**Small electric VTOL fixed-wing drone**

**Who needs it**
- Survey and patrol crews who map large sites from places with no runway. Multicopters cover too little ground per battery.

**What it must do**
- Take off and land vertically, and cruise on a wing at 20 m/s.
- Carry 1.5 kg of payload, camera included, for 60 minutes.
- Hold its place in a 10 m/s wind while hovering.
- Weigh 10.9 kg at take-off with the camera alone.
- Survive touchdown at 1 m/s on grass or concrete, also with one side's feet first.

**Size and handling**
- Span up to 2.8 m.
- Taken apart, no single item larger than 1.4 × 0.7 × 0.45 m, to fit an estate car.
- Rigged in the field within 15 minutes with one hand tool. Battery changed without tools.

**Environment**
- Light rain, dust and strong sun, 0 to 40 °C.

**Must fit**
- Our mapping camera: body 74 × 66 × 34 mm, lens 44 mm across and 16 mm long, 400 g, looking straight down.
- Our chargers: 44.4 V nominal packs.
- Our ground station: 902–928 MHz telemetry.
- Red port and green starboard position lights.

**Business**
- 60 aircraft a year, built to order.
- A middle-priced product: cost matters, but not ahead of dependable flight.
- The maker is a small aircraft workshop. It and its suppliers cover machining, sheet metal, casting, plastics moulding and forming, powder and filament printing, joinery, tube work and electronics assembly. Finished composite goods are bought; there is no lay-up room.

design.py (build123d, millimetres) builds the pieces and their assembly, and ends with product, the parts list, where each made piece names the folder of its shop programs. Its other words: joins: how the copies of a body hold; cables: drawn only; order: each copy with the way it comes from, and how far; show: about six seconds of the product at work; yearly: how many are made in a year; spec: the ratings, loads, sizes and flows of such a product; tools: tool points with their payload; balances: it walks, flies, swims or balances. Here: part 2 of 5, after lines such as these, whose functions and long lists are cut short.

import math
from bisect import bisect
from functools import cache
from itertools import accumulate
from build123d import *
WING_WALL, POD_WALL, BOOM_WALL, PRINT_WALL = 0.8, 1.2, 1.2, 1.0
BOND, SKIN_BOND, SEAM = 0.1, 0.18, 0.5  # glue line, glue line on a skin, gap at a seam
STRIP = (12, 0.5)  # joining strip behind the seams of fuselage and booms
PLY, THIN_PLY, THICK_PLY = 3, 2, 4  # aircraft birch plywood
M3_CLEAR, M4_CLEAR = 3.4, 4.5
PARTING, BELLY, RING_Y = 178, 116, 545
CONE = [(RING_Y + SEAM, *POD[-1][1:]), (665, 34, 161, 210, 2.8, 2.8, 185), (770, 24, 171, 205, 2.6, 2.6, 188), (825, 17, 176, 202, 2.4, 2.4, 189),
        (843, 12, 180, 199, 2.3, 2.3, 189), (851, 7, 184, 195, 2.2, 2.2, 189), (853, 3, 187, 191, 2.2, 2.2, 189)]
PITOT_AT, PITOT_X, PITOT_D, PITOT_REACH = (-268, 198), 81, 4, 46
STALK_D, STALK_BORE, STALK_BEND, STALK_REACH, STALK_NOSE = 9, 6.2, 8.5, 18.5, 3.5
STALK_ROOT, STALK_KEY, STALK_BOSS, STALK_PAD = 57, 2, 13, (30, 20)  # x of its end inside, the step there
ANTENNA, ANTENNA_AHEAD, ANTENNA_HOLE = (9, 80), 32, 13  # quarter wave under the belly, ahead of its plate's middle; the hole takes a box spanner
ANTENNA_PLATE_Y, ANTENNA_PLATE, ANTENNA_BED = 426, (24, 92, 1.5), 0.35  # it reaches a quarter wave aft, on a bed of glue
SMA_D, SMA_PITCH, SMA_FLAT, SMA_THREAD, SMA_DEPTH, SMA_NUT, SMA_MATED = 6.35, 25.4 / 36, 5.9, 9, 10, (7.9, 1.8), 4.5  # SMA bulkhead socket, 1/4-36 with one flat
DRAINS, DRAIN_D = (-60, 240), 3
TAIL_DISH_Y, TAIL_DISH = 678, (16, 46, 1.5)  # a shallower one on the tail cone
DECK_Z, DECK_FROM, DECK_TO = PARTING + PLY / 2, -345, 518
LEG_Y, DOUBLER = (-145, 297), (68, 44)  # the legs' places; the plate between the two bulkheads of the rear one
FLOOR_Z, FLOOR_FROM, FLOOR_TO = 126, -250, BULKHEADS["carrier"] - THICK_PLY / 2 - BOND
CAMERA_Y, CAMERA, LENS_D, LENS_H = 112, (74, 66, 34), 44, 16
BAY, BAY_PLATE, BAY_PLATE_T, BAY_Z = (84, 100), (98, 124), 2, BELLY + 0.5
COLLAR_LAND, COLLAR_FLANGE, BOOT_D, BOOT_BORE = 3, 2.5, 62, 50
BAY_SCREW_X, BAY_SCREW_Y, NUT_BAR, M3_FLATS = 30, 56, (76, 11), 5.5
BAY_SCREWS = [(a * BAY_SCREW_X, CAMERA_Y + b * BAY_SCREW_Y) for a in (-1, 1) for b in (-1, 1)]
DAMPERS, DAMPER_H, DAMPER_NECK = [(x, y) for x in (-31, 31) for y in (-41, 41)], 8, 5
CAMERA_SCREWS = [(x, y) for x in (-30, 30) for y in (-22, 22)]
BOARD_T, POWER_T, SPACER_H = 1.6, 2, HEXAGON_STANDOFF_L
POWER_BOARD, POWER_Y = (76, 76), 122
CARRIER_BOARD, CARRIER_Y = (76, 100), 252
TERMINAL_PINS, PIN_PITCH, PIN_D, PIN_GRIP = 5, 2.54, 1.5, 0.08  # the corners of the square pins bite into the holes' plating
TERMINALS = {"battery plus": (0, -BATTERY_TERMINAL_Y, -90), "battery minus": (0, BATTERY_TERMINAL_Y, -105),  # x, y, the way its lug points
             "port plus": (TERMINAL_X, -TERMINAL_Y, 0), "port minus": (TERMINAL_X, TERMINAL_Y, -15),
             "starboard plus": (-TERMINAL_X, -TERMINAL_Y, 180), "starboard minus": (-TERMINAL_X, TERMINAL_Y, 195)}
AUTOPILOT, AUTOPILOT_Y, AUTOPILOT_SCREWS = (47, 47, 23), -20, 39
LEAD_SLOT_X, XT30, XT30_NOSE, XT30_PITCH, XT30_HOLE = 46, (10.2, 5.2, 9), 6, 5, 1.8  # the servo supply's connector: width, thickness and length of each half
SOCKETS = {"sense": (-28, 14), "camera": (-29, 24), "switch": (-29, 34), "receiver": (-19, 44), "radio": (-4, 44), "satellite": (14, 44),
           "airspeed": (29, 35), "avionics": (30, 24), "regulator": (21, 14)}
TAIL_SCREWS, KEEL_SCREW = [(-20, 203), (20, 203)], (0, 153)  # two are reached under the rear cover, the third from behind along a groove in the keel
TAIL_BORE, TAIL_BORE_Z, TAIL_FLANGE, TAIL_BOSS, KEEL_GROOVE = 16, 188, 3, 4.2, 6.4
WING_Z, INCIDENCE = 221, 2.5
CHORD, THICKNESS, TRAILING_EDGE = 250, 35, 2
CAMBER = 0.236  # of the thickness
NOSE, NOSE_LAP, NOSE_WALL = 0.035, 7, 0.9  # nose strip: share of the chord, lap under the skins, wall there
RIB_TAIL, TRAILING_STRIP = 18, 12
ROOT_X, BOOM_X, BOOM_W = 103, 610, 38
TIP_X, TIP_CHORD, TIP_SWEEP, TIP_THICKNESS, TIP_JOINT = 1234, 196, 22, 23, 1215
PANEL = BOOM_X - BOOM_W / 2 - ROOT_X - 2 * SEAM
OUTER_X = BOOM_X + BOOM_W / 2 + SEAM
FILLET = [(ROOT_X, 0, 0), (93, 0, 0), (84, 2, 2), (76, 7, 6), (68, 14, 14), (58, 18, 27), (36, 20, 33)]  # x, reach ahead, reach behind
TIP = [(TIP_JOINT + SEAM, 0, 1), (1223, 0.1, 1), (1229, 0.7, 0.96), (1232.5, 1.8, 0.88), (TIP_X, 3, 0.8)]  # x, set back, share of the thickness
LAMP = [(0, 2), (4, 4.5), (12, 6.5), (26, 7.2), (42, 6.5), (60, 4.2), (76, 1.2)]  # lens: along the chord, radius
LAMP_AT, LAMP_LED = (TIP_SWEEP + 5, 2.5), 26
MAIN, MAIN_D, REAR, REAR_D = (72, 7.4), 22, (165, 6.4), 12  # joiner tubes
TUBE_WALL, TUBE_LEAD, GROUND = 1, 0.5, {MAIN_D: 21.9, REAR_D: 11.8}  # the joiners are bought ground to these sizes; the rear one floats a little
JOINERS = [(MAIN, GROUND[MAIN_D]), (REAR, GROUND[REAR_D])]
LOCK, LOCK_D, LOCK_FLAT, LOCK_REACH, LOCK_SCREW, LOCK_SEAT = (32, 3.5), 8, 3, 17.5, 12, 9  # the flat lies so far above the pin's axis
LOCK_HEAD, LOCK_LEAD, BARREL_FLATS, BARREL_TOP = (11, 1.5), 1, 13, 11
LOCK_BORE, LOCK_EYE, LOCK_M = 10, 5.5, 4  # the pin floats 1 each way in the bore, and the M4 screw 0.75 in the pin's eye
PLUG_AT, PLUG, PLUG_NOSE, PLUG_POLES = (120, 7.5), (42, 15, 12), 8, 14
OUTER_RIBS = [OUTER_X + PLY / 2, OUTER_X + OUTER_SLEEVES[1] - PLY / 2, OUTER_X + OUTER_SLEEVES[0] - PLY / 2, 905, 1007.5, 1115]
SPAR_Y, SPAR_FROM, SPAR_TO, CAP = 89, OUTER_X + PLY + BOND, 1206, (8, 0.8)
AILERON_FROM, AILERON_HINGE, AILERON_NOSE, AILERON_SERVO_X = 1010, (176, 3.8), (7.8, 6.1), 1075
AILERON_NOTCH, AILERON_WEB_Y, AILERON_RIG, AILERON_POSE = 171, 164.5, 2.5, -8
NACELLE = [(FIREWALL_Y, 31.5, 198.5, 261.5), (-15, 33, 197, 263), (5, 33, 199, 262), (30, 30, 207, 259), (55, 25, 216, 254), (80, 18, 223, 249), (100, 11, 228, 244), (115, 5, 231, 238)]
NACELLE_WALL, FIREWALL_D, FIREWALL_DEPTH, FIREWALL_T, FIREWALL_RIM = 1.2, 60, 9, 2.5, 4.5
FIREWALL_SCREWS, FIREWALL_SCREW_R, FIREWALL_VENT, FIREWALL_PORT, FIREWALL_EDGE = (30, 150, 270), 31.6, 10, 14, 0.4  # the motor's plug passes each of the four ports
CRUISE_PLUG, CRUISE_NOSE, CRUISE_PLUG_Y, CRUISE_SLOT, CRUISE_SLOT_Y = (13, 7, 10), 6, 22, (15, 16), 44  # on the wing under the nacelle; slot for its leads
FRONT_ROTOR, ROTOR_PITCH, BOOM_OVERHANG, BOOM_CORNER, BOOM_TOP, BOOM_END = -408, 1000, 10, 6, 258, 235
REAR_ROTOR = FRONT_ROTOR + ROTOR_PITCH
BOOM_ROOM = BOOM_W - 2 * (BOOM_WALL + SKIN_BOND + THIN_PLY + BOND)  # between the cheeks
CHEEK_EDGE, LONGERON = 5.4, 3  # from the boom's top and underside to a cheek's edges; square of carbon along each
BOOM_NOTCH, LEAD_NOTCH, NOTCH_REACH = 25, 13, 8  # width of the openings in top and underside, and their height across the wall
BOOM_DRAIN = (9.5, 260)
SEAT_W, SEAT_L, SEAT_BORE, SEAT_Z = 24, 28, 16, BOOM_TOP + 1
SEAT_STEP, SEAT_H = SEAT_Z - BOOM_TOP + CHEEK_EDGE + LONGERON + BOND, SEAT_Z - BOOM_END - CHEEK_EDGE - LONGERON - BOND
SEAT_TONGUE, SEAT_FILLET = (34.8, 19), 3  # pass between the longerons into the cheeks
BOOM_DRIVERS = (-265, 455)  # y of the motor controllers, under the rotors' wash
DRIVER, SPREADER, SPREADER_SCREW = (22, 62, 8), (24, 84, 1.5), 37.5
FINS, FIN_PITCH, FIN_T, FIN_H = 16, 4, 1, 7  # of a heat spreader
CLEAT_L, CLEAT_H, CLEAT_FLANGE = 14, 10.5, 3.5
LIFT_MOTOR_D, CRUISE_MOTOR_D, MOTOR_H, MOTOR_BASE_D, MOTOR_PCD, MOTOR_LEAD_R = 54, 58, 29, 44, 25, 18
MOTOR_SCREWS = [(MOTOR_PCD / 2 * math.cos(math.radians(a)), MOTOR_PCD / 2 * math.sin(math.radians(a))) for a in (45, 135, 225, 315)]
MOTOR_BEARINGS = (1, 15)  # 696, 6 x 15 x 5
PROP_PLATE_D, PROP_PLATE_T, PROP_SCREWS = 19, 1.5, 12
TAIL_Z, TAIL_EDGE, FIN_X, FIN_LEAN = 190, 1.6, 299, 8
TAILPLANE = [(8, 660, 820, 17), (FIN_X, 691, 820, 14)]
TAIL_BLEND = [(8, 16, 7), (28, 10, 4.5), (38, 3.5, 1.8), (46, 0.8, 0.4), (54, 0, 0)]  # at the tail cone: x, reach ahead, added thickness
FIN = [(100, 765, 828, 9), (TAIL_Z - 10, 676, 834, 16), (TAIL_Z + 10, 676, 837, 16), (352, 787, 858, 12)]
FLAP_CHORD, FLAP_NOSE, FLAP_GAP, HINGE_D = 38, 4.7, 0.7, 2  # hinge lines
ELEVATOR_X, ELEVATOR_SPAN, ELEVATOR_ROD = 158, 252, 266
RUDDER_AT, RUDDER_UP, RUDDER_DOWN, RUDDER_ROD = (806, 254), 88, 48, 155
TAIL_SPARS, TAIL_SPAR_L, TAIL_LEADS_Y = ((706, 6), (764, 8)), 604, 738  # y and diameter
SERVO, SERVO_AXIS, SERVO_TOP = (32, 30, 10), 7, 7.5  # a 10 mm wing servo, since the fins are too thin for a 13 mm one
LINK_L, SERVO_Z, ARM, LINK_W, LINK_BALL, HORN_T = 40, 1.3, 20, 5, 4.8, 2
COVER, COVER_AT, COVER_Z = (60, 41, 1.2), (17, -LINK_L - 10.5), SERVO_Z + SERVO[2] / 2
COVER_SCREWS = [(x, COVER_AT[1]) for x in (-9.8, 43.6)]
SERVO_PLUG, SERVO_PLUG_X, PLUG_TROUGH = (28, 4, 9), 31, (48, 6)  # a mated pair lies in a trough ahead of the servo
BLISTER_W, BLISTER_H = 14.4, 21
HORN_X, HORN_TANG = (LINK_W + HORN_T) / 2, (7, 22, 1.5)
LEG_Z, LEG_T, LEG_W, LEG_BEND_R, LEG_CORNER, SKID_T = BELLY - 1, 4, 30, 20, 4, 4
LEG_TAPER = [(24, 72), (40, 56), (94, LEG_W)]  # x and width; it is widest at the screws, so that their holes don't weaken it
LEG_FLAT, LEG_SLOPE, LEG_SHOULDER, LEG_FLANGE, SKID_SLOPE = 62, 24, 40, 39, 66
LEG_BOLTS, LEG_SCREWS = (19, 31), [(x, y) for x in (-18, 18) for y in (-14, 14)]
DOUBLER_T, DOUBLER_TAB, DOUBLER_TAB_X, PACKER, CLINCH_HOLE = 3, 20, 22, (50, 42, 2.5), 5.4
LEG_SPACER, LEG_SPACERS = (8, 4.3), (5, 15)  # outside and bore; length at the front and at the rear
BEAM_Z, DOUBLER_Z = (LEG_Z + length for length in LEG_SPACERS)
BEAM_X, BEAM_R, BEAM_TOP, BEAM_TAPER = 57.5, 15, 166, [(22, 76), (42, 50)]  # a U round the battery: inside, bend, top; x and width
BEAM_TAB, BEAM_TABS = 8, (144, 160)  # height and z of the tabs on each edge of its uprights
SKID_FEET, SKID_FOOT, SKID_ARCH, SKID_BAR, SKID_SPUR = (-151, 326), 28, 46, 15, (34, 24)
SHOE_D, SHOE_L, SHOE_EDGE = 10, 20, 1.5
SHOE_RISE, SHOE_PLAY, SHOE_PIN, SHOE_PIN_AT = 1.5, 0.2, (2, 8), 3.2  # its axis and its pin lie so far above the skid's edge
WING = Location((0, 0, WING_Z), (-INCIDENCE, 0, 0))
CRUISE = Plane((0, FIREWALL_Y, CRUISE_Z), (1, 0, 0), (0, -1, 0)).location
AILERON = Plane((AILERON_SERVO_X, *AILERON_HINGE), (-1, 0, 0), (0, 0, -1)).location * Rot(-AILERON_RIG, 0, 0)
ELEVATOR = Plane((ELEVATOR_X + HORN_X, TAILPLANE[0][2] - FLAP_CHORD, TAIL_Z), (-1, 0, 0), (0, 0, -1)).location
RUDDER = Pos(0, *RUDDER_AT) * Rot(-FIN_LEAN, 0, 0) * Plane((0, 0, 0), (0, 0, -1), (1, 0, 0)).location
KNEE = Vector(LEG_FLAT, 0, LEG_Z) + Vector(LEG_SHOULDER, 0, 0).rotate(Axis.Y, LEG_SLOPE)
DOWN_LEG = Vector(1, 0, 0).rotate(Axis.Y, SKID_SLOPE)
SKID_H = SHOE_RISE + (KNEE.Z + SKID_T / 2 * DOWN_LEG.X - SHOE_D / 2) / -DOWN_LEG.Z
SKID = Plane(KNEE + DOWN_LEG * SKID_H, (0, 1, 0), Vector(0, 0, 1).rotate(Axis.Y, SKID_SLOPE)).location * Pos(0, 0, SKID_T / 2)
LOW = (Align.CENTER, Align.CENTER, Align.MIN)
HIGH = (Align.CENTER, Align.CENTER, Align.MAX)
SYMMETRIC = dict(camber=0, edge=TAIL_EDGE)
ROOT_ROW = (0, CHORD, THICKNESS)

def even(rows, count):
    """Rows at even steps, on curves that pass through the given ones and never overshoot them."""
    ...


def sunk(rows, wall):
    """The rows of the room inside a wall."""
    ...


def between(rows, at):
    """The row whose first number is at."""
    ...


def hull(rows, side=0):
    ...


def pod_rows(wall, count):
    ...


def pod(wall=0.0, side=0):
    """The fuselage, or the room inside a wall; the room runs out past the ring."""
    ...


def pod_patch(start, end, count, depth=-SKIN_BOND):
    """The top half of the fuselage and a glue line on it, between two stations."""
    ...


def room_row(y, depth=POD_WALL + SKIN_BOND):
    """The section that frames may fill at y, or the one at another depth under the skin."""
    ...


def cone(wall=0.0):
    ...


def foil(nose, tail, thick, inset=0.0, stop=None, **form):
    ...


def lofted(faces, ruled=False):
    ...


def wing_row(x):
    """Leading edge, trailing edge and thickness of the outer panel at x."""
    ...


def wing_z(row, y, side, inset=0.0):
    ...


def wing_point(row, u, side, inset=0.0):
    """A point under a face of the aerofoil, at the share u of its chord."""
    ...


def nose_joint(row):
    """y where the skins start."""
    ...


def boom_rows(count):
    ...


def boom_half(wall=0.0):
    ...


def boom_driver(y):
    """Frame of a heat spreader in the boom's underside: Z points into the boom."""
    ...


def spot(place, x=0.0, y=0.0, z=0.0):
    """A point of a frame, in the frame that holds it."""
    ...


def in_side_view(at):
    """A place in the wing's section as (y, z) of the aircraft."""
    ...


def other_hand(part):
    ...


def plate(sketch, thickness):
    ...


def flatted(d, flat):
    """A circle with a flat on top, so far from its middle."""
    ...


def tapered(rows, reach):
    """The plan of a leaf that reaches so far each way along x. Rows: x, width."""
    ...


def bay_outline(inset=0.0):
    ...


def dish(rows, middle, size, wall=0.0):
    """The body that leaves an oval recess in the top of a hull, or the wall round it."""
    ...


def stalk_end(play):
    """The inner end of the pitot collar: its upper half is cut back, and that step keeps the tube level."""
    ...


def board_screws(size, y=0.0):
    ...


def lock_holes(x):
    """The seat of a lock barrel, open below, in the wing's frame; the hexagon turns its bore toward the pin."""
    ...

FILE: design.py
@cache
def make_port_root_fairing():
    rows = even([(-x, ahead, behind) for x, ahead, behind in FILLET], 12)
    with BuildPart() as room:
        add(lofted([Plane.YZ.offset(-x) * foil(-ahead, CHORD + behind, THICKNESS, NACELLE_WALL, CHORD - 14) for x, ahead, behind in rows]))
        with Locations(Plane.YZ.offset(ROOT_X)):
            Box(600, 80, 2 * PLY, mode=Mode.SUBTRACT)  # root rib
            for at, d in ((MAIN, MAIN_D), (REAR, REAR_D)):
                with Locations(at):
                    Cylinder(d / 2 + 2, 18, align=HIGH, mode=Mode.SUBTRACT)
            with Locations(PLUG_AT):
                Box(PLUG[0] + 4, PLUG[1] + 4, 10, align=HIGH, mode=Mode.SUBTRACT)
            with Locations(LOCK):
                Box(BARREL_FLATS + 6, 40, LOCK_REACH + 3, align=HIGH, mode=Mode.SUBTRACT)
    with BuildPart() as fairing:
        add(lofted([Plane.YZ.offset(-x) * foil(-ahead, CHORD + behind, THICKNESS) for x, ahead, behind in rows]))
        add(room.part, mode=Mode.SUBTRACT)
        with BuildSketch(Plane.YZ.offset(ROOT_X)):
            for at, d in (*JOINERS, (LOCK, LOCK_BORE)):
                with Locations(at):
                    Circle(d / 2 + BOND)
            with Locations(PLUG_AT):
                RectangleRounded(PLUG[0] + 2 * BOND, PLUG[1] + 2 * BOND, 3)
        extrude(amount=-22, mode=Mode.SUBTRACT)
        with Locations(Plane.YZ.offset(ROOT_X) * Pos(*LOCK)):
            Cone(LOCK_BORE / 2, LOCK_BORE / 2 + 0.8, 0.8, align=HIGH, mode=Mode.SUBTRACT)
        add(lock_holes(ROOT_X + SEAM - LOCK_SCREW), mode=Mode.SUBTRACT)
        add(WING.inverse() * pod_patch(-40, CHORD + 50, 20), mode=Mode.SUBTRACT)
    return fairing.part


def make_starboard_root_fairing():
    return other_hand(make_port_root_fairing())


def keel_slot(width, y):
    """A section at y that is round about the keel screw and runs out through the underside."""
    with BuildSketch(Plane.XZ.offset(-y)) as slot:
        with Locations((KEEL_SCREW[0], KEEL_SCREW[1] - 10)):
            SlotCenterToCenter(20, width, rotation=90)
    return slot.sketch


def make_tail_ring():
    # Bonded in the end of the shells; the tail is screwed to it
    rows = [room_row(y) for y in (DECK_TO + 3, RING_Y - 12, RING_Y)]
    with BuildPart() as room:
        add(hull([between(pod_rows(POD_WALL + SKIN_BOND + 1.5, 400), y) for y in (DECK_TO, RING_Y - 12, RING_Y - TAIL_FLANGE)]))
        extrude(keel_slot(2 * TAIL_BOSS, RING_Y), amount=10, dir=(0, -1, 0), mode=Mode.SUBTRACT)
    with BuildPart() as ring:
        add(hull(rows))
        add(room.part, mode=Mode.SUBTRACT)
        with Locations(Plane.XZ.offset(-RING_Y) * Pos(*KEEL_SCREW)):
            Cylinder(2, 8, align=LOW, mode=Mode.SUBTRACT)  # M3 heat-set insert
        with BuildSketch(Plane.XZ.offset(-RING_Y)):
            with Locations(*TAIL_SCREWS):
                Circle(M3_CLEAR / 2)
            with Locations((0, TAIL_BORE_Z)):
                Circle(TAIL_BORE / 2 + 2 + BOND)
        extrude(amount=2 * TAIL_FLANGE, mode=Mode.SUBTRACT)
    return ring.part


def make_tail_cone():
    face = Plane.XZ.offset(-RING_Y - SEAM)
    with BuildPart() as room:
        add(cone(NACELLE_WALL))
        with Locations(face):
            Box(200, 600, 2 * TAIL_FLANGE, mode=Mode.SUBTRACT)
            with Locations(*TAIL_SCREWS):
                Cylinder(TAIL_BOSS, 9, align=HIGH, mode=Mode.SUBTRACT)
        extrude(keel_slot(KEEL_GROOVE + 2 * NACELLE_WALL, RING_Y), amount=120, dir=(0, 1, 0), mode=Mode.SUBTRACT)
        for y, d in TAIL_SPARS:
            with Locations(Plane.YZ * Pos(y, TAIL_Z)):
                Cylinder(d / 2 + 1.4, 100, mode=Mode.SUBTRACT)
        add(dish(CONE, TAIL_DISH_Y, TAIL_DISH, NACELLE_WALL), mode=Mode.SUBTRACT)
    with BuildPart() as tail:
        add(cone())
        add(dish(CONE, TAIL_DISH_Y, TAIL_DISH), mode=Mode.SUBTRACT)
        add(room.part, mode=Mode.SUBTRACT)
        extrude(keel_slot(KEEL_GROOVE, RING_Y + SEAM + TAIL_FLANGE), amount=120, dir=(0, 1, 0), mode=Mode.SUBTRACT)
        with Locations(face):
            with Locations(*TAIL_SCREWS, KEEL_SCREW):
                Cylinder(TAIL_BOSS, SEAM, align=LOW)
            with Locations(KEEL_SCREW):
                Cylinder(M3_CLEAR / 2, 3 * TAIL_FLANGE, mode=Mode.SUBTRACT)
            with Locations((0, TAIL_BORE_Z)):
                Cylinder(TAIL_BORE / 2 + 2, SEAM + TAIL_FLANGE, align=LOW)  # pilot
                Cylinder(TAIL_BORE / 2, 20, mode=Mode.SUBTRACT)
            with Locations(*[(x, z, SEAM) for x, z in TAIL_SCREWS]):
                Cylinder(2, 8, align=HIGH, mode=Mode.SUBTRACT)  # M3 heat-set inserts
        with BuildSketch(Plane.YZ):
            for y, d in TAIL_SPARS:
                with Locations((y, TAIL_Z)):
                    Circle(d / 2 + BOND)
            with Locations((TAIL_LEADS_Y, TAIL_Z)):
                SlotOverall(30, 8)
        extrude(amount=50, both=True, mode=Mode.SUBTRACT)
    return tail.part


def make_pitot_collar():
    # A hollow elbow with one bore: the tube goes in from ahead, hoses first, until its head stops it. The other end passes the shell into its socket
    def elbow(d, start, reach):
        with BuildPart() as solid:
            with BuildLine(Plane.XY.offset(PITOT_AT[1]) * Pos(PITOT_X, PITOT_AT[0])) as path:
                FilletPolyline((start - PITOT_X, 0), (0, 0), (0, -reach), radius=STALK_BEND)
            with BuildSketch(Plane.YZ.offset(start) * Pos(*PITOT_AT)):
                Circle(d / 2)
            sweep(path=path.line)
        return solid.part

    with BuildPart() as collar:
        add(elbow(STALK_D, STALK_ROOT + STALK_KEY + 1, STALK_REACH - STALK_NOSE))
        add(stalk_end(0))
        with Locations(PITOT * Pos(0, 0, STALK_REACH - STALK_NOSE)):
            Cone(STALK_D / 2, STALK_BORE / 2 + PRINT_WALL, STALK_NOSE, align=LOW)
        add(elbow(STALK_BORE, STALK_ROOT - 1, STALK_REACH + 1), mode=Mode.SUBTRACT)
    return collar.part


def make_antenna_plate():
    # Bonded inside the belly, it is the whip's ground. The socket's nut clamps it alone, and its flat takes the spanner's twist
    with BuildSketch() as backing:
        with Locations((0, -ANTENNA_AHEAD)):
            RectangleRounded(*ANTENNA_PLATE[:2], 8)
        add(flatted(SMA_D + 2 * BOND, SMA_FLAT - SMA_D / 2 + BOND), mode=Mode.SUBTRACT)
    return plate(backing.sketch, ANTENNA_PLATE[2])


def make_bay_collar():
    # Closes the gap between the belly and the floor, and seats the bay plate flush with the belly
    with BuildPart() as flange:
        extrude(bay_outline(-COLLAR_FLANGE) - bay_outline(SEAM), amount=FLOOR_Z - PLY, dir=(0, 0, 1))
        add(pod(POD_WALL + SKIN_BOND), mode=Mode.INTERSECT)
    with BuildPart() as collar:
        with BuildSketch(Plane.XY.offset(BAY_Z + BAY_PLATE_T)):
            add(bay_outline(SEAM) - bay_outline(SEAM + COLLAR_LAND))
            with Locations(*BAY_SCREWS):
                Circle(4.5)
                Circle(M3_CLEAR / 2, mode=Mode.SUBTRACT)
        extrude(amount=FLOOR_Z - PLY - BAY_Z - BAY_PLATE_T)
        add(flange.part)
    return collar.part


def make_bay_plate():
    # Closes the belly against the collar and carries the camera; a foam boot, squeezed by the tray, closes it round the lens
    with BuildSketch() as door:
        RectangleRounded(*BAY_PLATE, 8)
        Circle(BOOT_BORE / 2, mode=Mode.SUBTRACT)
        with Locations(*[(x, y - CAMERA_Y) for x, y in BAY_SCREWS]):
            Circle(M3_CLEAR / 2, mode=Mode.SUBTRACT)
        with Locations(*DAMPERS):
            Circle(DAMPER_NECK / 2, mode=Mode.SUBTRACT)
    return plate(door.sketch, BAY_PLATE_T)


def make_nut_bar():
    # Keeps two of the bay's nuts from turning, where no spanner reaches them
    with BuildSketch() as bar:
        RectangleRounded(*NUT_BAR, 2)
        with GridLocations(2 * BAY_SCREW_X, 0, 2, 1):
            RegularPolygon(M3_FLATS / 2 + BOND, 6, major_radius=False, mode=Mode.SUBTRACT)
    return plate(bar.sketch, PLY)


def make_camera_tray():
    with BuildSketch() as tray:
        RectangleRounded(BAY[0] - 6, BAY[1] - 4, 6)
        Circle(LENS_D / 2 + 1, mode=Mode.SUBTRACT)
        with Locations(*CAMERA_SCREWS):
            Circle(M3_CLEAR / 2, mode=Mode.SUBTRACT)
        with Locations(*DAMPERS):
            Circle(DAMPER_NECK / 2, mode=Mode.SUBTRACT)
    return plate(tray.sketch, BAY_PLATE_T)


def board(size, thickness):
    with BuildPart() as bare:
        with BuildSketch():
            RectangleRounded(*size, 3)
            with Locations(*board_screws(size)):
                Circle(1.6, mode=Mode.SUBTRACT)
        extrude(amount=thickness)
    return bare.part


def make_power_board():
    with BuildPart() as power:
        add(board(POWER_BOARD, POWER_T))
        with Locations(*[(x, y, POWER_T) for x, y, _ in TERMINALS.values()]):
            with GridLocations(PIN_PITCH, PIN_PITCH, TERMINAL_PINS, TERMINAL_PINS):
                Hole(PIN_D / 2)
    return power.part


def make_carrier_board():
    with BuildPart() as carrier:
        add(board(CARRIER_BOARD, BOARD_T))
        with Locations((0, AUTOPILOT_Y, BOARD_T)):
            with GridLocations(AUTOPILOT_SCREWS, AUTOPILOT_SCREWS, 2, 2):
                Hole(1.35)
        with Locations((*SOCKETS["regulator"], BOARD_T)):
            with GridLocations(XT30_PITCH, 0, 2, 1):
                Hole(XT30_HOLE / 2)
    return carrier.part


# ---------------------------------------------------------------- legs

def make_leg_bow():
    end = KNEE + DOWN_LEG * LEG_FLANGE
    back = [(end.X, end.Z), (KNEE.X, KNEE.Z), (LEG_FLAT, LEG_Z)]
    with BuildPart() as bow:
        with BuildSketch(Plane.XZ):
            with BuildLine():
                FilletPolyline(*back, *[(-x, z) for x, z in back[::-1]], radius=LEG_BEND_R + LEG_T)
                offset(amount=LEG_T, side=Side.LEFT)
            make_face()
        extrude(amount=LEG_TAPER[0][1], both=True)
        extrude(tapered(LEG_TAPER, 200), amount=PARTING, dir=(0, 0, 1), mode=Mode.INTERSECT)
        fillet(bow.edges().filter_by(lambda edge: abs(edge.length - LEG_T) < 0.01 and edge.center().Z < end.Z), LEG_CORNER)
        with Locations(*[(x, y, LEG_Z) for x, y in LEG_SCREWS]):
            Hole(M4_CLEAR / 2, 2 * LEG_T)
        with Locations(*sides(*[SKID * Pos(0, SKID_H - down) for down in LEG_BOLTS])):
            Cylinder(M4_CLEAR / 2, 4 * LEG_T, mode=Mode.SUBTRACT)
    return bow.part


def make_skid():
    (front, rear), (ahead, behind), half = SKID_FEET, LEG_Y, SKID_FOOT / 2
    top, middle = SKID_H - 7, (front + rear) / 2
    spur = Vector(rear + half + SKID_SPUR[0], SKID_SPUR[1])
    with BuildSketch() as frame:
        with BuildLine():
            ThreePointArc((front + half, 0), (middle, SKID_ARCH), (rear - half, 0))
            Polyline((rear - half, 0), (rear + half, 0), spur, spur + (-4, 6), (rear + half - 4, SKID_BAR + 2),
                     (behind + half - 2, top), (behind - half - 2, top), (rear - half - 4, SKID_BAR + 2))
            ThreePointArc((rear - half - 4, SKID_BAR + 2), (middle, SKID_ARCH + SKID_BAR), (front + half - 2, SKID_BAR))
            Polyline((front + half - 2, SKID_BAR), (ahead + half, top), (ahead - half, top), (front - half, 0), (front + half, 0))
        make_face()
        fillet(frame.vertices(), 3)
        with Locations(*[(y, SKID_H - down) for y in LEG_Y for down in LEG_BOLTS]):
            Circle(M4_CLEAR / 2, mode=Mode.SUBTRACT)
        with Locations(*[(y, SHOE_PIN_AT) for y in SKID_FEET]):
            Circle(SHOE_PIN[0] / 2, mode=Mode.SUBTRACT)
    return plate(frame.sketch, SKID_T)


def make_foot_pad():
    # A round shoe of acetal: it slides on concrete and grass at a friction of 0.2 to 0.4, and the leg would lock only above 0.65. A pin lets it be changed when worn
    with BuildPart() as shoe:
        with Locations(Plane.YZ):
            Cylinder(SHOE_D / 2, SHOE_L)
        chamfer(shoe.edges().filter_by(GeomType.CIRCLE), SHOE_EDGE)
        with Locations((0, -SHOE_RISE)):
            Box(SHOE_L, SHOE_D, SKID_T + SHOE_PLAY, align=(Align.CENTER, Align.MIN, Align.CENTER), mode=Mode.SUBTRACT)
        with Locations((0, SHOE_PIN_AT - SHOE_RISE)):
            Cylinder(SHOE_PIN[0] / 2, SHOE_D, mode=Mode.SUBTRACT)
    return shoe.part


def make_leg_beam():
    # Passes under the floor and rises beside the battery. A bow is screwed to it on four spacers, so that the belly's skin is neither clamped nor loaded
    outside, width = BEAM_X + DOUBLER_T, BEAM_TAPER[1][1]
    with BuildPart() as beam:
        with BuildSketch(Plane.XZ):
            with Locations((0, BEAM_Z)):
                RectangleRounded(2 * outside, 100, BEAM_R + DOUBLER_T, align=(Align.CENTER, Align.MIN))
            offset(amount=-DOUBLER_T, mode=Mode.SUBTRACT)
            split(bisect_by=Plane.XZ.offset(-BEAM_TOP))
        extrude(amount=BEAM_TAPER[0][1], both=True)
        extrude(tapered(BEAM_TAPER, 100), amount=PARTING, dir=(0, 0, 1), mode=Mode.INTERSECT)
        with Locations(*[(way * (outside - DOUBLER_T / 2), 0, z) for way in (1, -1) for z in BEAM_TABS]):
            Box(DOUBLER_T, width + 2 * THICK_PLY, BEAM_TAB)
        with Locations(*[(x, y, BEAM_Z + DOUBLER_T) for x, y in LEG_SCREWS]):
            Hole(CLINCH_HOLE / 2, DOUBLER_T)  # M4 clinch nuts
    return beam.part


def make_leg_doubler():
    # The same for the rear bow, between two bulkheads
    with BuildSketch() as doubler:
        RectangleRounded(*DOUBLER, 1)
        with GridLocations(2 * DOUBLER_TAB_X, 0, 2, 1):
            Rectangle(DOUBLER_TAB, DOUBLER[1] + 2 * THICK_PLY)
        with Locations(*LEG_SCREWS):
            Circle(CLINCH_HOLE / 2, mode=Mode.SUBTRACT)  # M4 clinch nuts
    return plate(doubler.sketch, DOUBLER_T)


def make_leg_packer():
    # Bonded on the belly, it holds the spacers and closes their holes
    with BuildSketch() as packer:
        RectangleRounded(*PACKER[:2], 4)
        with Locations(*LEG_SCREWS):
            Circle(LEG_SPACER[0] / 2 + BOND, mode=Mode.SUBTRACT)
    return plate(packer.sketch, PACKER[2])


# ---------------------------------------------------------------- wing

def skin_section(row, side):
    start = math.sqrt(NOSE + BOND / CHORD)
    outside, inside = (Edge.make_spline([wing_point(row, (start + (1 - start) * k / 16) ** 2, side, inset) for k in range(17)], parameters=list(range(17))) for inset in (0, WING_WALL))
    return Face(Wire([outside, Edge.make_line(outside @ 1, inside @ 1), inside, Edge.make_line(inside @ 0, outside @ 0)]))


def wing_skin(start, end, row, side):
    with BuildPart() as skin:
        add(lofted([Plane.YZ.offset(x) * skin_section(row(x), side) for x in (start, end)]))
    return skin.part


def nose_strip(start, end, row):
    # The leading edge; both skins are bonded on its laps, which closes the torsion box
    def body(inset, reach, beyond=0):
        return lofted([Plane.YZ.offset(x) * foil(*row(x), inset, nose_joint(row(x)) + reach) for x in (start - beyond, end + beyond)])

    with BuildPart() as strip:
        add(body(0, 0))
        add(body(WING_WALL + BOND, NOSE_LAP))
        add(body(WING_WALL + BOND + NOSE_WALL, NOSE_LAP + 1, 1), mode=Mode.SUBTRACT)
    return strip.part


def make_inner_nose():
    return nose_strip(0, (PANEL - BOND) / 2, lambda x: ROOT_ROW)


@cache
def make_port_root_nose():
    return nose_strip(OUTER_X, OUTER_RIBS[3] - BOND / 2, wing_row)


@cache
def make_port_tip_nose():
    return nose_strip(OUTER_RIBS[3] + BOND / 2, TIP_JOINT, wing_row)

def make_starboard_root_nose():
    return other_hand(make_port_root_nose())


def make_starboard_tip_nose():
    return other_hand(make_port_tip_nose())


def trailing_section(row):
    """Corners of the wedge between both skins, from the trailing edge."""
    corners = ((-RIB_TAIL, -1), (TRAILING_STRIP - RIB_TAIL, -1), (TRAILING_STRIP - RIB_TAIL, 1), (-RIB_TAIL, 1))
    return [(y + BOND, round(wing_z(row, row[1] + y, side, WING_WALL + SKIN_BOND), 1)) for y, side in corners]


def trailing_strip(row, length):
    with BuildPart() as strip:
        with BuildSketch(Plane.YZ):
            Polygon(*trailing_section(row), align=None)
        extrude(amount=length / 2, both=True)
    return strip.part


def make_inner_trailing_strip():
    return trailing_strip(ROOT_ROW, PANEL)


def make_outer_trailing_strip():
    return trailing_strip(wing_row(AILERON_FROM), AILERON_FROM - OUTER_X - 2)


def inner_windows(side):
    with BuildSketch() as windows:  # above for the motor's leads, below for its controller
        if side > 0:
            with Locations((0, CRUISE_SLOT_Y)):
                RectangleRounded(*CRUISE_SLOT, 3.5)
        else:
            with Locations((0, PLUG_AT[0])):
                RectangleRounded(SPREADER[1] + 2 * SEAM, SPREADER[0] + 2 * SEAM, 3.5)
    return windows.sketch


def inner_skin(side):
    with BuildPart() as skin:
        add(wing_skin(-PANEL / 2, PANEL / 2, lambda x: ROOT_ROW, side))
        extrude(inner_windows(side), amount=30, both=True, mode=Mode.SUBTRACT)
    return skin.part


def make_inner_upper_skin():
    return inner_skin(1)


def make_inner_lower_skin():
    return inner_skin(-1)


def outer_windows(side):
    with BuildSketch() as windows:
        with Locations((AILERON_FROM - FLAP_GAP, AILERON_NOTCH)):
            RectangleRounded(TIP_X - AILERON_FROM, 80, 2.1, align=Align.MIN)
        if side < 0:
            with Locations(tuple(spot(AILERON, *COVER_AT, COVER_Z))[:2]):
                RectangleRounded(COVER[0] + 2 * SEAM, COVER[1] + 2 * SEAM, 3.5)  # servo pocket
    return windows.sketch


def outer_skin(side):
    with BuildPart() as skin:
        add(wing_skin(OUTER_X, TIP_JOINT, wing_row, side))
        extrude(outer_windows(side), amount=30, both=True, mode=Mode.SUBTRACT)
    return skin.part


@cache
def make_port_upper_skin():
    return outer_skin(1)


@cache
def make_port_lower_skin():
    return outer_skin(-1)


def make_starboard_upper_skin():
    return other_hand(make_port_upper_skin())


def make_starboard_lower_skin():
    return other_hand(make_port_lower_skin())


def cap_z(x, side):
    """Outer face of a spar cap; the caps run straight from root to tip."""
    ends = [(end, side * min(side * wing_z(wing_row(end), SPAR_Y + way * CAP[0] / 2, side, WING_WALL + BOND) for way in (-1, 1))) for end in (SPAR_FROM, SPAR_TO)]
    return between(ends, x)[1]


def rib(row, sleeves=0, joint=False, x=None, stop=None, hinge=False):
    nose, tail, thick = row
    shoulder = nose_joint(row) + NOSE_LAP + SEAM
    with BuildSketch() as cut:
        add(foil(*row, WING_WALL + SKIN_BOND, stop or tail - RIB_TAIL))
        with Locations((shoulder, 0)):
            Rectangle(40, 40, align=(Align.MAX, Align.CENTER), mode=Mode.SUBTRACT)
        add(foil(*row, WING_WALL + BOND + NOSE_WALL + SKIN_BOND, shoulder + 1))  # carries the nose strip
        for at, d in ((MAIN, MAIN_D), (REAR, REAR_D))[:sleeves]:
            with Locations(at):
                Circle(d / 2 + TUBE_WALL + BOND, mode=Mode.SUBTRACT)
        if joint:
            with Locations(LOCK):
                add(flatted(LOCK_D + 2 * BOND, LOCK_FLAT + BOND), mode=Mode.SUBTRACT)
            with Locations(PLUG_AT):
                RectangleRounded(PLUG[0] + 2 * BOND, PLUG[1] + 2 * BOND, 3, mode=Mode.SUBTRACT)
        else:
            with Locations((PLUG_AT[0] + 2, CAMBER * thick * 0.92)):
                SlotOverall(50, round(thick / 2), mode=Mode.SUBTRACT)
            with Locations((nose + 36, CAMBER * thick * 0.58)):
                SlotOverall(28, round(thick / 2.5), rotation=6, mode=Mode.SUBTRACT)
        if x:
            with Locations((SPAR_Y, MAIN[1] - 1)):
                Rectangle(PLY + 2 * BOND, 30, align=(Align.CENTER, Align.MAX), mode=Mode.SUBTRACT)
            with Locations(*[(SPAR_Y, cap_z(x, side) - side * (CAP[1] + BOND - 2)) for side in (1, -1)]):
                Rectangle(CAP[0] + 2 * BOND, 4, mode=Mode.SUBTRACT)
        if hinge:
            with Locations(AILERON_HINGE):
                Circle(HINGE_D / 2 + BOND, mode=Mode.SUBTRACT)
    return plate(cut.sketch, PLY)


def make_joint_rib():
    return rib(ROOT_ROW, 2, joint=True)


def make_inner_rib():
    return rib(ROOT_ROW, 2)


def outer_rib(k, **holes):
    return rib(wing_row(OUTER_RIBS[k] + PLY / 2), x=OUTER_RIBS[k], **holes)


def make_rear_sleeve_rib():
    return outer_rib(1, sleeves=2)


def make_main_sleeve_rib():
    return outer_rib(2, sleeves=1)


def make_middle_rib():
    return outer_rib(3)


def make_aileron_rib():
    return outer_rib(4, hinge=True)


def make_tip_rib():
    return outer_rib(5, stop=AILERON_WEB_Y - PLY / 2 - BOND)


def make_spar_web():
    with BuildSketch() as web:
        Polygon(*[(x, cap_z(x, side) - side * (CAP[1] + BOND)) for x, side in ((SPAR_FROM, -1), (SPAR_TO, -1), (SPAR_TO, 1), (SPAR_FROM, 1))], align=None)
        with Locations(*[(x, MAIN[1] - 1 - BOND) for x in OUTER_RIBS[1:]]):
            Rectangle(PLY + 2 * BOND, 30, align=(Align.CENTER, Align.MIN), mode=Mode.SUBTRACT)
    return plate(web.sketch, PLY)


def make_rear_web():
    start = OUTER_RIBS[4] + PLY / 2 + BOND
    with BuildSketch() as web:
        Polygon(*[(x, wing_z(wing_row(x), AILERON_WEB_Y + PLY / 2, side, WING_WALL + SKIN_BOND))
                  for x, side in ((start, -1), (SPAR_TO, -1), (SPAR_TO, 1), (start, 1))], align=None)
    return plate(web.sketch, PLY)


def make_sleeve_stop():
    # Closes the outer rear sleeve: a boom that is offered on the wrong side stays 23 mm short with its longer joiner
    with BuildSketch() as disc:
        Circle(REAR_D / 2 + TUBE_WALL + 1.5)
    return plate(disc.sketch, PLY)


def make_lock_pin():
    # Its flat in the rib keeps the eye upright. The far side of the eye bears on the screw; pushed right home, a panel has the eye nearly round about it
    with BuildPart() as pin:
        with Locations((0, 0, -PLY)):
            Cylinder(LOCK_D / 2, PLY + LOCK_REACH, align=LOW)
            chamfer(pin.edges().sort_by(Axis.Z)[-1], LOCK_LEAD)
            Cylinder(LOCK_HEAD[0] / 2, LOCK_HEAD[1], align=HIGH)
        with Locations((0, LOCK_FLAT, -PLY)):
            Box(LOCK_D, LOCK_D, PLY + LOCK_REACH, align=(Align.CENTER, Align.MIN, Align.MIN), mode=Mode.SUBTRACT)
        with Locations(Location((0, 0, LOCK_SCREW - (LOCK_EYE - LOCK_M) / 2), (90, 0, 0))):
            Cylinder(LOCK_EYE / 2, 2 * LOCK_D, mode=Mode.SUBTRACT)
    return pin.part


def make_lock_barrel():
    # The joiners alone locate a panel, and the lock only keeps it on: the screw passes the pin's eye and is tightened in the barrel, metal on metal
    with BuildPart() as barrel:
        with BuildSketch(Plane.XY.offset(-LOCK_SEAT)):
            RegularPolygon(BARREL_FLATS / 2, 6, major_radius=False)
            Circle(LOCK_M / 2, mode=Mode.SUBTRACT)  # M4
        extrude(amount=LOCK_SEAT + BARREL_TOP)
        Cylinder(LOCK_M / 2 + BOND, LOCK_SEAT, align=HIGH, mode=Mode.SUBTRACT)
        with Locations(Plane.XZ):
            Cylinder(LOCK_BORE / 2, 2 * BARREL_FLATS, mode=Mode.SUBTRACT)
    return barrel.part


@cache
def make_port_wing_tip():
    def section(x, back, share, inset=0.0, stop=None):
        nose, tail, thick = wing_row(x)
        return Plane.YZ.offset(x) * foil(nose + back, tail - back, thick * share, inset, stop)

    spigot, stop = SPAR_TO + 2, AILERON_WEB_Y
    with BuildPart() as tip:
        add(lofted([section(x, 0, 1, WING_WALL + SKIN_BOND, stop) for x in (spigot, TIP[0][0] + 1)]))
        with Locations((TIP_JOINT, nose_joint(wing_row(TIP_JOINT)) + NOSE_LAP + SEAM, 0)):
            Box(40, 40, 40, align=(Align.CENTER, Align.MAX, Align.CENTER), mode=Mode.SUBTRACT)  # clears the nose strip
        add(lofted([section(*row) for row in TIP]))
        add(lofted([section(x, 2, 0.98, 2.4, stop - 2) for x in (spigot - 1, TIP_X - 3)]), mode=Mode.SUBTRACT)
        with BuildSketch(Plane.YZ.offset(spigot)):
            with Locations(AILERON_HINGE):
                Circle(HINGE_D / 2 + BOND)
            with Locations((LAMP_AT[0] + LAMP_LED, LAMP_AT[1])):
                Circle(2.5 + BOND)
        extrude(amount=40, mode=Mode.SUBTRACT)
    return tip.part


def make_starboard_wing_tip():
    return other_hand(make_port_wing_tip())


def make_lens():
    with BuildPart() as lens:
        sections = [Plane.XZ.offset(-y) * Pos(BOND, 0) * Wire([Edge.make_circle(r, start_angle=-90, end_angle=90), Edge.make_line((0, r), (0, -r))]) for y, r in LAMP]
        add(Solid.make_loft(sections))
        with Locations(Plane.YZ * Pos(LAMP_LED, 0)):
            Cylinder(2.75, 4.9, align=LOW, mode=Mode.SUBTRACT)
    return lens.part


def make_nacelle():
    rows = even([(y, half, z0, z1, 2, 2, (z0 + z1) / 2) for y, half, z0, z1 in NACELLE], 14)
    with BuildPart() as room:
        add(hull(sunk(rows[:-1], NACELLE_WALL)))
        with Locations(CRUISE):
            Cylinder(40, 2 * FIREWALL_DEPTH + 4, mode=Mode.SUBTRACT)
    with BuildPart() as nacelle:
        add(hull(rows))
        add(room.part, mode=Mode.SUBTRACT)
        with Locations(CRUISE):
            Cylinder(FIREWALL_D / 2 + BOND, 2 * FIREWALL_DEPTH, mode=Mode.SUBTRACT)
            Cylinder(FIREWALL_D / 2 - 2, 2 * FIREWALL_DEPTH + 6, mode=Mode.SUBTRACT)
            with Locations(*firewall_screws()):
                Cylinder(M3_CLEAR / 2, 8, mode=Mode.SUBTRACT)
                Cylinder(3.1, 4, align=LOW, mode=Mode.SUBTRACT)
        add(WING * lofted([Plane.YZ.offset(x) * foil(*ROOT_ROW, -SKIN_BOND) for x in (-50, 50)]), mode=Mode.SUBTRACT)
    return nacelle.part


def firewall_screws():
    return [Rot(0, 0, angle) * Location((FIREWALL_SCREW_R, 0, -FIREWALL_DEPTH / 2 - 0.5), (0, 90, 0)) for angle in FIREWALL_SCREWS]


def make_firewall():
    with BuildPart() as cup:
        Cylinder(FIREWALL_D / 2, FIREWALL_DEPTH, align=HIGH)
        chamfer(cup.edges().filter_by(GeomType.CIRCLE), FIREWALL_EDGE)
        with Locations((0, 0, -FIREWALL_T)):
            Cylinder(FIREWALL_D / 2 - FIREWALL_RIM, FIREWALL_DEPTH, align=HIGH, mode=Mode.SUBTRACT)
        Hole(FIREWALL_VENT / 2, FIREWALL_DEPTH)
        with PolarLocations(MOTOR_LEAD_R, 4):
            Hole(FIREWALL_PORT / 2, FIREWALL_DEPTH)
        with Locations(*MOTOR_SCREWS):
            Hole(M3_CLEAR / 2, FIREWALL_DEPTH)
        with Locations(*firewall_screws()):
            Cylinder(1.5, 8, align=HIGH, mode=Mode.SUBTRACT)  # M3
    return cup.part


# ---------------------------------------------------------------- booms

def boom_ports(play):
    """Where joiners, lock pin and socket pass a boom's side, in the side view."""
    with BuildSketch() as ports:
        for at, d in (*JOINERS, (LOCK, LOCK_BORE)):
            with Locations(in_side_view(at)):
                Circle(d / 2 + play)
        with Locations(in_side_view(PLUG_AT)):
            RectangleRounded(PLUG[0] + 2 * play, PLUG[1] + 2 * play, 3, rotation=-INCIDENCE)
    return ports.sketch


def boom_notches():
    # Openings in top and underside: y, z, length, slope, width. For the lock screws, the motors' seats, leads and screws, and the controllers.
    # Those on top lie under the motors and are sealed with silicone
    notches = [(LOCK[0] - 1, between(boom_rows(300), LOCK[0])[1], 11, 0, BOOM_NOTCH)]
    for y, way in ((FRONT_ROTOR, 1), (REAR_ROTOR, -1)):
        notches += [(y, BOOM_TOP, SEAT_L + 2 * SEAM, 0, BOOM_NOTCH), (y + way * (MOTOR_LEAD_R - 1), BOOM_TOP, 8, 0, LEAD_NOTCH), (y, BOOM_END, SEAT_L - 4, 0, BOOM_NOTCH)]
    for place in map(boom_driver, BOOM_DRIVERS):
        notches.append((*tuple(spot(place, z=-BOOM_WALL - 0.9))[1:], SPREADER[1] + 2 * SEAM, place.orientation.X, BOOM_NOTCH))
    return notches


@cache
def make_boom_left_shell():
    # A fairing: cheeks and longerons carry the load
    with BuildPart() as shell:
        add(boom_half())
        add(boom_half(BOOM_WALL), mode=Mode.SUBTRACT)
        split(bisect_by=Plane.YZ.offset(SKIN_BOND / 2))
        extrude(Plane.YZ * boom_ports(2 * BOND), amount=BOOM_W, dir=(1, 0, 0), mode=Mode.SUBTRACT)
        for y, z, length, slope, width in boom_notches():
            with Locations(Location((0, y, z), (slope, 0, 0))):
                Box(width, length, NOTCH_REACH, mode=Mode.SUBTRACT)
        with Locations((*BOOM_DRAIN, between(boom_rows(300), BOOM_DRAIN[1])[1])):
            Cylinder(DRAIN_D / 2, NOTCH_REACH, mode=Mode.SUBTRACT)
    return shell.part


def make_boom_right_shell():
    return other_hand(make_boom_left_shell())


def boom_band(rows, first, second):
    """A band in the side view between two lines, each (side, depth): so far inside the top (1) or the underside (-1)."""
    with BuildSketch() as band:
        with BuildLine():
            a, b = (Spline([(y, (z1 if side > 0 else z0) - side * depth) for y, z0, z1 in rows]) for side, depth in (first, second))
            Line(a @ 0, b @ 0)
            Line(a @ 1, b @ 1)
        make_face()
    return band.sketch


def make_boom_cheek():
    # Runs from motor to motor inside each flat side, as the web between two longerons
    with BuildSketch() as cheek:
        add(boom_band(boom_rows(48), (-1, CHEEK_EDGE), (1, CHEEK_EDGE)))
        add(boom_ports(BOND), mode=Mode.SUBTRACT)
        with Locations(*[(y + way * (SEAT_L - SEAT_TONGUE[1]) / 2, SEAT_Z - (SEAT_STEP + SEAT_H) / 2) for y, way in ((FRONT_ROTOR, 1), (REAR_ROTOR, -1))]):
            Rectangle(SEAT_TONGUE[1] + 2 * BOND, SEAT_H - SEAT_STEP + 2 * BOND, mode=Mode.SUBTRACT)
    return plate(cheek.sketch, THIN_PLY)


def longeron(side):
    # Three thin strips, sprung to the cheek's edge and bonded to it and to each other, drawn as one
    return plate(boom_band(boom_rows(48), (side, CHEEK_EDGE), (side, CHEEK_EDGE + LONGERON)), LONGERON)


def boom_strip(side, start, end):
    # Backs the seam between a boom's shells
    rows = [between(boom_rows(300), start + (end - start) * k / 30) for k in range(31)]
    depth = BOOM_WALL + SKIN_BOND + BOND
    return plate(boom_band(rows, (side, depth), (side, depth + STRIP[1])), STRIP[0])


def make_hardpoint():
    # Ties both joiners and the lock pins together between the cheeks, in the wing's frame
    with BuildPart() as block:
        with BuildSketch(Plane.YZ):
            for at, d in ((MAIN, MAIN_D), (REAR, REAR_D)):
                with Locations(at):
                    Circle(d / 2 + 2.2)
            with Locations((LOCK[0], LOCK[1] - LOCK_SEAT - 2)):
                RectangleRounded(BARREL_FLATS + 6, LOCK_SEAT + BARREL_TOP + 4, 2, align=(Align.CENTER, Align.MIN))
            Polygon((LOCK[0], -5.5), (REAR[0], -3.5), (REAR[0], 0), (MAIN[0], -2.5), (LOCK[0], -2.5), align=None)
            for at, d in (*JOINERS, (LOCK, LOCK_BORE)):
                with Locations(at):
                    Circle(d / 2 + BOND, mode=Mode.SUBTRACT)
        extrude(amount=BOOM_ROOM / 2, both=True)
        for way in (1, -1):
            add(lock_holes(way * (BOOM_W / 2 + SEAM - LOCK_SCREW)), mode=Mode.SUBTRACT)
    return block.part


def make_motor_seat():
    # Its tongues lie between the longerons and in closed slots of the cheeks, which set its height and hold it without the glue
    with BuildPart() as seat:
        with BuildSketch(Plane.XY.offset(-SEAT_H)) as foot:
            Rectangle(SEAT_W, SEAT_L)
            with Locations((0, -SEAT_L / 2)):
                Rectangle(*SEAT_TONGUE, align=(Align.CENTER, Align.MIN))
            fillet(foot.vertices().filter_by(lambda v: abs(v.X) < SEAT_W / 2 + 1 and abs(v.Y) < SEAT_L / 2 - 1), SEAT_FILLET)
        extrude(amount=SEAT_H - SEAT_STEP)
        Box(SEAT_W, SEAT_L, SEAT_H, align=HIGH)
        Hole(SEAT_BORE / 2, SEAT_H)
        with Locations(*MOTOR_SCREWS):
            Hole(M3_CLEAR / 2, SEAT_H)
    return seat.part


def make_heat_spreader():
    # Its fins stand in the air: along the flow under the wing, and along the rotor's wash round a boom
    with BuildPart() as spreader:
        with BuildSketch():
            RectangleRounded(*SPREADER[:2], 3)
            with GridLocations(0, 2 * SPREADER_SCREW, 1, 2):
                Circle(M3_CLEAR / 2, mode=Mode.SUBTRACT)
        extrude(amount=-SPREADER[2])
        with BuildSketch(Plane.XY.offset(-SPREADER[2])):
            with GridLocations(0, FIN_PITCH, 1, FINS):
                Rectangle(SPREADER[0], FIN_T)
        extrude(amount=-FIN_H)
    return spreader.part


def make_cleat():
    # Takes a heat spreader's screw: between the cheeks in a boom, upside down on the skin in the wing
    with BuildPart() as cleat:
        with Locations((0, 2, 0)):
            Box(18, CLEAT_L, CLEAT_H, align=LOW)
        with Locations((0, 2, CLEAT_H)):
            Box(BOOM_ROOM, CLEAT_L, CLEAT_FLANGE, align=HIGH)
        with Locations((0, 0, CLEAT_H)):
            Hole(1.15)
    return cleat.part


def make_propeller_plate():
    with BuildSketch() as washer:
        Circle(PROP_PLATE_D / 2)
        Circle(2.1, mode=Mode.SUBTRACT)
        with GridLocations(PROP_SCREWS, 0, 2, 1):
            Circle(1.6, mode=Mode.SUBTRACT)
    return plate(washer.sketch, PROP_PLATE_T)


# ---------------------------------------------------------------- control surfaces and tail

def flap_section(x, radius, tail, edge):
    """A round nose on the hinge line and straight flanks to the trailing edge."""
    corners = [tail + (0, way * edge / 2) for way in (1, -1)]
    touch = [(c.normalized() * radius).rotate(Axis.Z, way * math.degrees(math.acos(radius / c.length))) for c, way in zip(corners, (1, -1))]
    with BuildLine() as line:
        ThreePointArc(touch[0], (-radius, 0), touch[1])
        Polyline(touch[1], corners[1], corners[0], touch[0])
    return Plane.YZ.offset(x) * Face(line.wire())


def flap(rows, edge, horn):
    """A hollow control surface in its servo station's frame. Rows: X, nose radius, trailing edge Y and Z."""
    def room(x):
        _, radius, y, z = between(rows, x)
        return flap_section(x, radius - PRINT_WALL, Vector(y, z) * ((2 * radius - 2 * PRINT_WALL - 1) / (2 * radius - edge)), 1)

    start, end = rows[0][0], rows[1][0]
    with BuildPart() as surface:
        add(lofted([flap_section(x, radius, Vector(y, z), edge) for x, radius, y, z in rows], True))
        for a, b in ((start + 3, horn - 3), (horn + 3, end - 3)):
            add(lofted([room(a), room(b)], True), mode=Mode.SUBTRACT)
        with Locations(Plane.YZ.offset(start)):
            Cylinder(HINGE_D / 2 + 0.125, end - start, align=LOW, mode=Mode.SUBTRACT)
        with Locations(*[Plane.YZ.offset(x) * Pos(8, rows[0][3] / 6) for x in (start, end)]):
            Cylinder(2.1, 10, mode=Mode.SUBTRACT)  # lets the powder out
        with Locations((horn, sum(HORN_TANG[:2]) / 2, -HORN_TANG[2])):
            Box(HORN_T + 2 * BOND, HORN_TANG[1] - HORN_TANG[0] + 2 * BOND, 20, align=LOW, mode=Mode.SUBTRACT)
    return surface.part


@cache
def make_port_aileron():
    ends = [(spot(AILERON.inverse(), x, wing_row(x)[1]), radius) for x, radius in zip((AILERON_FROM, TIP_JOINT + SEAM - FLAP_GAP), AILERON_NOSE)]
    return flap([(p.X, radius, p.Y, p.Z) for p, radius in ends[::-1]], TRAILING_EDGE, HORN_X)


def make_starboard_aileron():
    return other_hand(make_port_aileron())


def make_elevator():
    return flap([(way * ELEVATOR_SPAN / 2, FLAP_NOSE, FLAP_CHORD, 0) for way in (-1, 1)], TAIL_EDGE, 0)


@cache
def make_starboard_rudder():
    return flap([(x, FLAP_NOSE, FLAP_CHORD, 0) for x in (-RUDDER_UP, RUDDER_DOWN)], TAIL_EDGE, HORN_X)


def make_port_rudder():
    return other_hand(make_starboard_rudder())


def make_horn():
    start, end, deep = HORN_TANG
    with BuildSketch() as horn:
        with BuildLine():
            Polyline((-3, ARM - 1), (start, 8.5), (start, -deep), (end, -deep), (end, 5), (2.2, ARM + 2.3))
            ThreePointArc((2.2, ARM + 2.3), (-1.6, ARM + 2.8), (-3, ARM - 1))
        make_face()
        with Locations((0, ARM)):
            Circle(1, mode=Mode.SUBTRACT)  # M2
    return plate(horn.sketch, HORN_T)


def hinge_rod(length):
    with BuildPart() as rod:
        Cylinder(HINGE_D / 2, length, align=LOW)
    return rod.part


def make_aileron_hinge_rod():
    return hinge_rod(TIP_X - AILERON_FROM + 6)


def make_elevator_hinge_rod():
    return hinge_rod(ELEVATOR_ROD)


def make_rudder_hinge_rod():
    return hinge_rod(RUDDER_ROD)


def servo_block(margin):
    with BuildPart() as block:
        with Locations(COVER_AT):
            Box(COVER[0] + 2 * margin, COVER[1] + 2 * margin, 40)
    return block.part


def servo_pocket():
    # What a servo, its arm, its plug and its cover take out of a block, in the station's frame
    length, width, thick = SERVO
    with BuildPart() as pocket:
        with BuildSketch(Plane.XY.offset(COVER_Z)):
            with Locations((SERVO_TOP + length / 2, -LINK_L + SERVO_AXIS - width / 2)):
                Rectangle(length + 0.4, width + 0.4)
            with Locations((2, -LINK_L)):
                Rectangle(16, 2 * SERVO_AXIS + 0.4)
            with Locations((SERVO_TOP, -LINK_L + SERVO_AXIS - width)):
                Rectangle(*PLUG_TROUGH, align=(Align.MIN, Align.MAX))  # runs out into the hollow, so that the plug passes
        extrude(amount=-thick - BOND)
        with BuildSketch(Plane.XY.offset(COVER_Z)):
            with Locations(COVER_AT):
                RectangleRounded(COVER[0] + 0.6, COVER[1] + 0.6, 3.3)
        extrude(amount=10)
        with Locations(*[(x, y, COVER_Z) for x, y in COVER_SCREWS]):
            Cylinder(0.85, 7, align=HIGH)
    return pocket.part


@cache
def make_port_servo_frame():
    # Bonded on the lower skin, in the station's frame
    with BuildPart() as frame:
        add(servo_block(3.5))
        split(bisect_by=Plane.XY.offset(COVER_Z - SERVO[2] - 1.3))
        ends = (AILERON_SERVO_X - 70, AILERON_SERVO_X + 40)
        add(AILERON.inverse() * lofted([Plane.YZ.offset(x) * foil(*wing_row(x), WING_WALL + SKIN_BOND, AILERON_NOTCH) for x in ends]), mode=Mode.INTERSECT)
        add(servo_pocket(), mode=Mode.SUBTRACT)
    return frame.part


def make_starboard_servo_frame():
    return other_hand(make_port_servo_frame())


@cache
def make_left_servo_cover():
    def blister(wall):
        with BuildPart() as hump:
            with BuildSketch(Plane.YZ.offset(0.5) * Pos(-LINK_L, COVER_Z)):
                Ellipse(24 - wall, BLISTER_H - wall)
            extrude(amount=BLISTER_W / 2 - wall, both=True)
            fillet(hump.edges().filter_by(GeomType.ELLIPSE), 4.5 - wall)
        return hump.part

    with BuildPart() as cover:
        with BuildSketch(Plane.XY.offset(COVER_Z)):
            with Locations(COVER_AT):
                RectangleRounded(*COVER[:2], 3)
        extrude(amount=COVER[2])
        add(blister(0))
        add(blister(PRINT_WALL), mode=Mode.SUBTRACT)
        with Locations((*COVER_AT, COVER_Z)):
            Box(100, COVER[1], 30, align=LOW, mode=Mode.INTERSECT)
        with Locations(*[(x, y, COVER_Z) for x, y in COVER_SCREWS]):
            Cylinder(1.2, 6, mode=Mode.SUBTRACT)
    return cover.part


def make_right_servo_cover():
    return other_hand(make_left_servo_cover())


def flap_cove(start, end):
    with BuildPart() as cove:
        with BuildSketch(Plane.YZ.offset(start - FLAP_GAP)):
            Circle(FLAP_NOSE + FLAP_GAP)
            with Locations((-0.6 * FLAP_NOSE, 0)):
                Rectangle(60, 30, align=(Align.MIN, Align.CENTER))
        extrude(amount=end - start + 2 * FLAP_GAP)
    return cove.part


def fin_body(inset=0.0):
    return lofted([Plane((0, 0, z), (0, 1, 0), (0, 0, 1)) * foil(*row, inset, **SYMMETRIC) for z, *row in FIN], True)


@cache
def make_port_tailplane():
    def section(x, inset=0.0, stop=None, ahead=0.0, thicker=0.0):
        _, nose, tail, thick = between(TAILPLANE, x)
        return Plane.YZ.offset(x) * Pos(0, TAIL_Z) * foil(nose - ahead, tail, thick + thicker, inset, stop, **SYMMETRIC)

    stop, ribs = TAILPLANE[0][2] - FLAP_CHORD - 7, (42, 225, FIN_X - 14)
    with BuildPart() as room:
        add(lofted([section(x, PRINT_WALL, stop) for x in (4, FIN_X + 4)]))
        with Locations(*[(x, TAIL_LEADS_Y, TAIL_Z) for x in ribs]):
            Box(1.6, 200, 40, mode=Mode.SUBTRACT)
        with BuildSketch(Plane.YZ.offset(4)):
            with Locations((TAIL_LEADS_Y - 1, TAIL_Z)):
                SlotOverall(42, 7)
        extrude(amount=FIN_X)
        add(ELEVATOR * servo_block(1.4), mode=Mode.SUBTRACT)
    with BuildPart() as half:
        add(lofted([section(x, ahead=ahead, thicker=thicker) for x, ahead, thicker in TAIL_BLEND]))
        add(lofted([section(x) for x in (TAIL_BLEND[-1][0], FIN_X)]))
        add(room.part, mode=Mode.SUBTRACT)
        add(ELEVATOR * servo_pocket(), mode=Mode.SUBTRACT)
        add(ELEVATOR * flap_cove(HORN_X - ELEVATOR_SPAN / 2, HORN_X + ELEVATOR_SPAN / 2), mode=Mode.SUBTRACT)
        with BuildSketch(Plane.YZ):
            for y, d in (*TAIL_SPARS, (ELEVATOR.position.Y, HINGE_D)):
                with Locations((y, TAIL_Z)):
                    Circle(d / 2 + BOND)
        extrude(amount=FIN_X + 1, mode=Mode.SUBTRACT)
        add(cone(-SKIN_BOND), mode=Mode.SUBTRACT)
        add(Pos(FIN_X, 0, 0) * fin_body(-SKIN_BOND), mode=Mode.SUBTRACT)
    return half.part


def make_starboard_tailplane():
    return other_hand(make_port_tailplane())


@cache
def make_starboard_fin():
    levels = [(FIN[0][0] + 2, 18), (FIN[1][0], 18), (FIN[2][0], FLAP_CHORD + 7.5), (FIN[3][0] - 2, FLAP_CHORD + 7.5)]  # z, solid length at the trailing edge
    with BuildPart() as room:
        add(lofted([Plane((0, 0, z), (0, 1, 0), (0, 0, 1)) * foil(nose + 0.6, tail, thick, PRINT_WALL, tail - solid, **SYMMETRIC)
                    for (z, nose, tail, thick), solid in ((between(FIN, z), solid) for z, solid in levels)], True))
        add(RUDDER * servo_block(1.4), mode=Mode.SUBTRACT)
        for y, d in TAIL_SPARS:
            with Locations(Plane.YZ * Pos(y, TAIL_Z)):
                Cylinder(d / 2 + 1.6, 30, mode=Mode.SUBTRACT)
    with BuildPart() as fin:
        add(fin_body())
        add(room.part, mode=Mode.SUBTRACT)
        add(RUDDER * servo_pocket(), mode=Mode.SUBTRACT)
        add(RUDDER * flap_cove(-RUDDER_UP, RUDDER_DOWN), mode=Mode.SUBTRACT)
        with Locations(RUDDER * Location((RUDDER_DOWN + 9, 0, 0), (0, -90, 0))):
            Cylinder(HINGE_D / 2 + BOND, 200, align=LOW, mode=Mode.SUBTRACT)
        with BuildSketch(Plane.YZ.offset(FIN_X - TAIL_SPAR_L / 2 - 0.5)):
            for y, d in TAIL_SPARS:
                with Locations((y, TAIL_Z)):
                    Circle(d / 2 + BOND)
            with Locations((TAIL_LEADS_Y + 2, TAIL_Z)):
                SlotOverall(26, 7)
        extrude(amount=20, mode=Mode.SUBTRACT)
        with Locations((0, FIN[0][1] + 20, FIN[0][0])):
            Cylinder(2.1, 8, mode=Mode.SUBTRACT)  # drain
    return fin.part


def make_port_fin():
    return other_hand(make_starboard_fin())


# ---------------------------------------------------------------- bought units

def make_motor_base():
    with BuildPart() as base:  # four M3 on a 25 circle
        Cylinder(MOTOR_BASE_D / 2, 4.5, align=LOW)
        chamfer(base.edges().sort_by(Axis.Z)[0], 0.8)
        Cylinder(9, MOTOR_BEARINGS[1] + 5, align=LOW)
        Cylinder(6.5, MOTOR_H, align=LOW, mode=Mode.SUBTRACT)
        with Locations(*[(0, 0, z) for z in MOTOR_BEARINGS]):
            Cylinder(7.5, 5, align=LOW, mode=Mode.SUBTRACT)
        with Locations(*MOTOR_SCREWS):
            Cylinder(1.5, 4.5, align=LOW, mode=Mode.SUBTRACT)
    return base.part


def motor_stator(d):
    with BuildPart() as stator:
        with BuildSketch(Plane.XY.offset(7)):
            Circle(d / 2 - 11)
            with PolarLocations(d / 2 - 8.2, 18):
                RectangleRounded(7.4, 4.4, 1)
            Circle(9, mode=Mode.SUBTRACT)
        extrude(amount=12.5)
    return stator.part


def make_motor_bearing():
    with BuildPart() as bearing:
        Cylinder(7.5, 5, align=LOW)
        Cylinder(3, 5, align=LOW, mode=Mode.SUBTRACT)
    return bearing.part


def motor_bell(d, spokes):
    r = d / 2
    with BuildPart() as bell:
        with BuildSketch(Plane.XZ):
            Polygon((0, 0.4), (2.97, 0.4), (2.97, 20.2), (4.4, 20.2), (4.4, 23), (r - 3, 21.5), (r - 1.8, 20), (r - 1.8, 4), (r - 0.8, 4), (r, 5.5),
                    (r, 22), (r - 2, 24), (12, 26), (10.5, MOTOR_H), (0, MOTOR_H), align=None)
        revolve(axis=Axis.Z)
        with BuildSketch(Plane.XY.offset(6.5)):
            with PolarLocations(r - 2.7, 22):
                Rectangle(2.4, 5.2)  # magnets
        extrude(amount=13)
        with BuildSketch(Plane.XY.offset(20.5)):
            Circle(r - 4.5)
            Circle(13.5, mode=Mode.SUBTRACT)
            with PolarLocations(r / 2, spokes):
                Rectangle(r, 24 / spokes, mode=Mode.SUBTRACT)
        extrude(amount=8, mode=Mode.SUBTRACT)
    return bell.part


def make_lift_motor_stator():
    return motor_stator(LIFT_MOTOR_D)
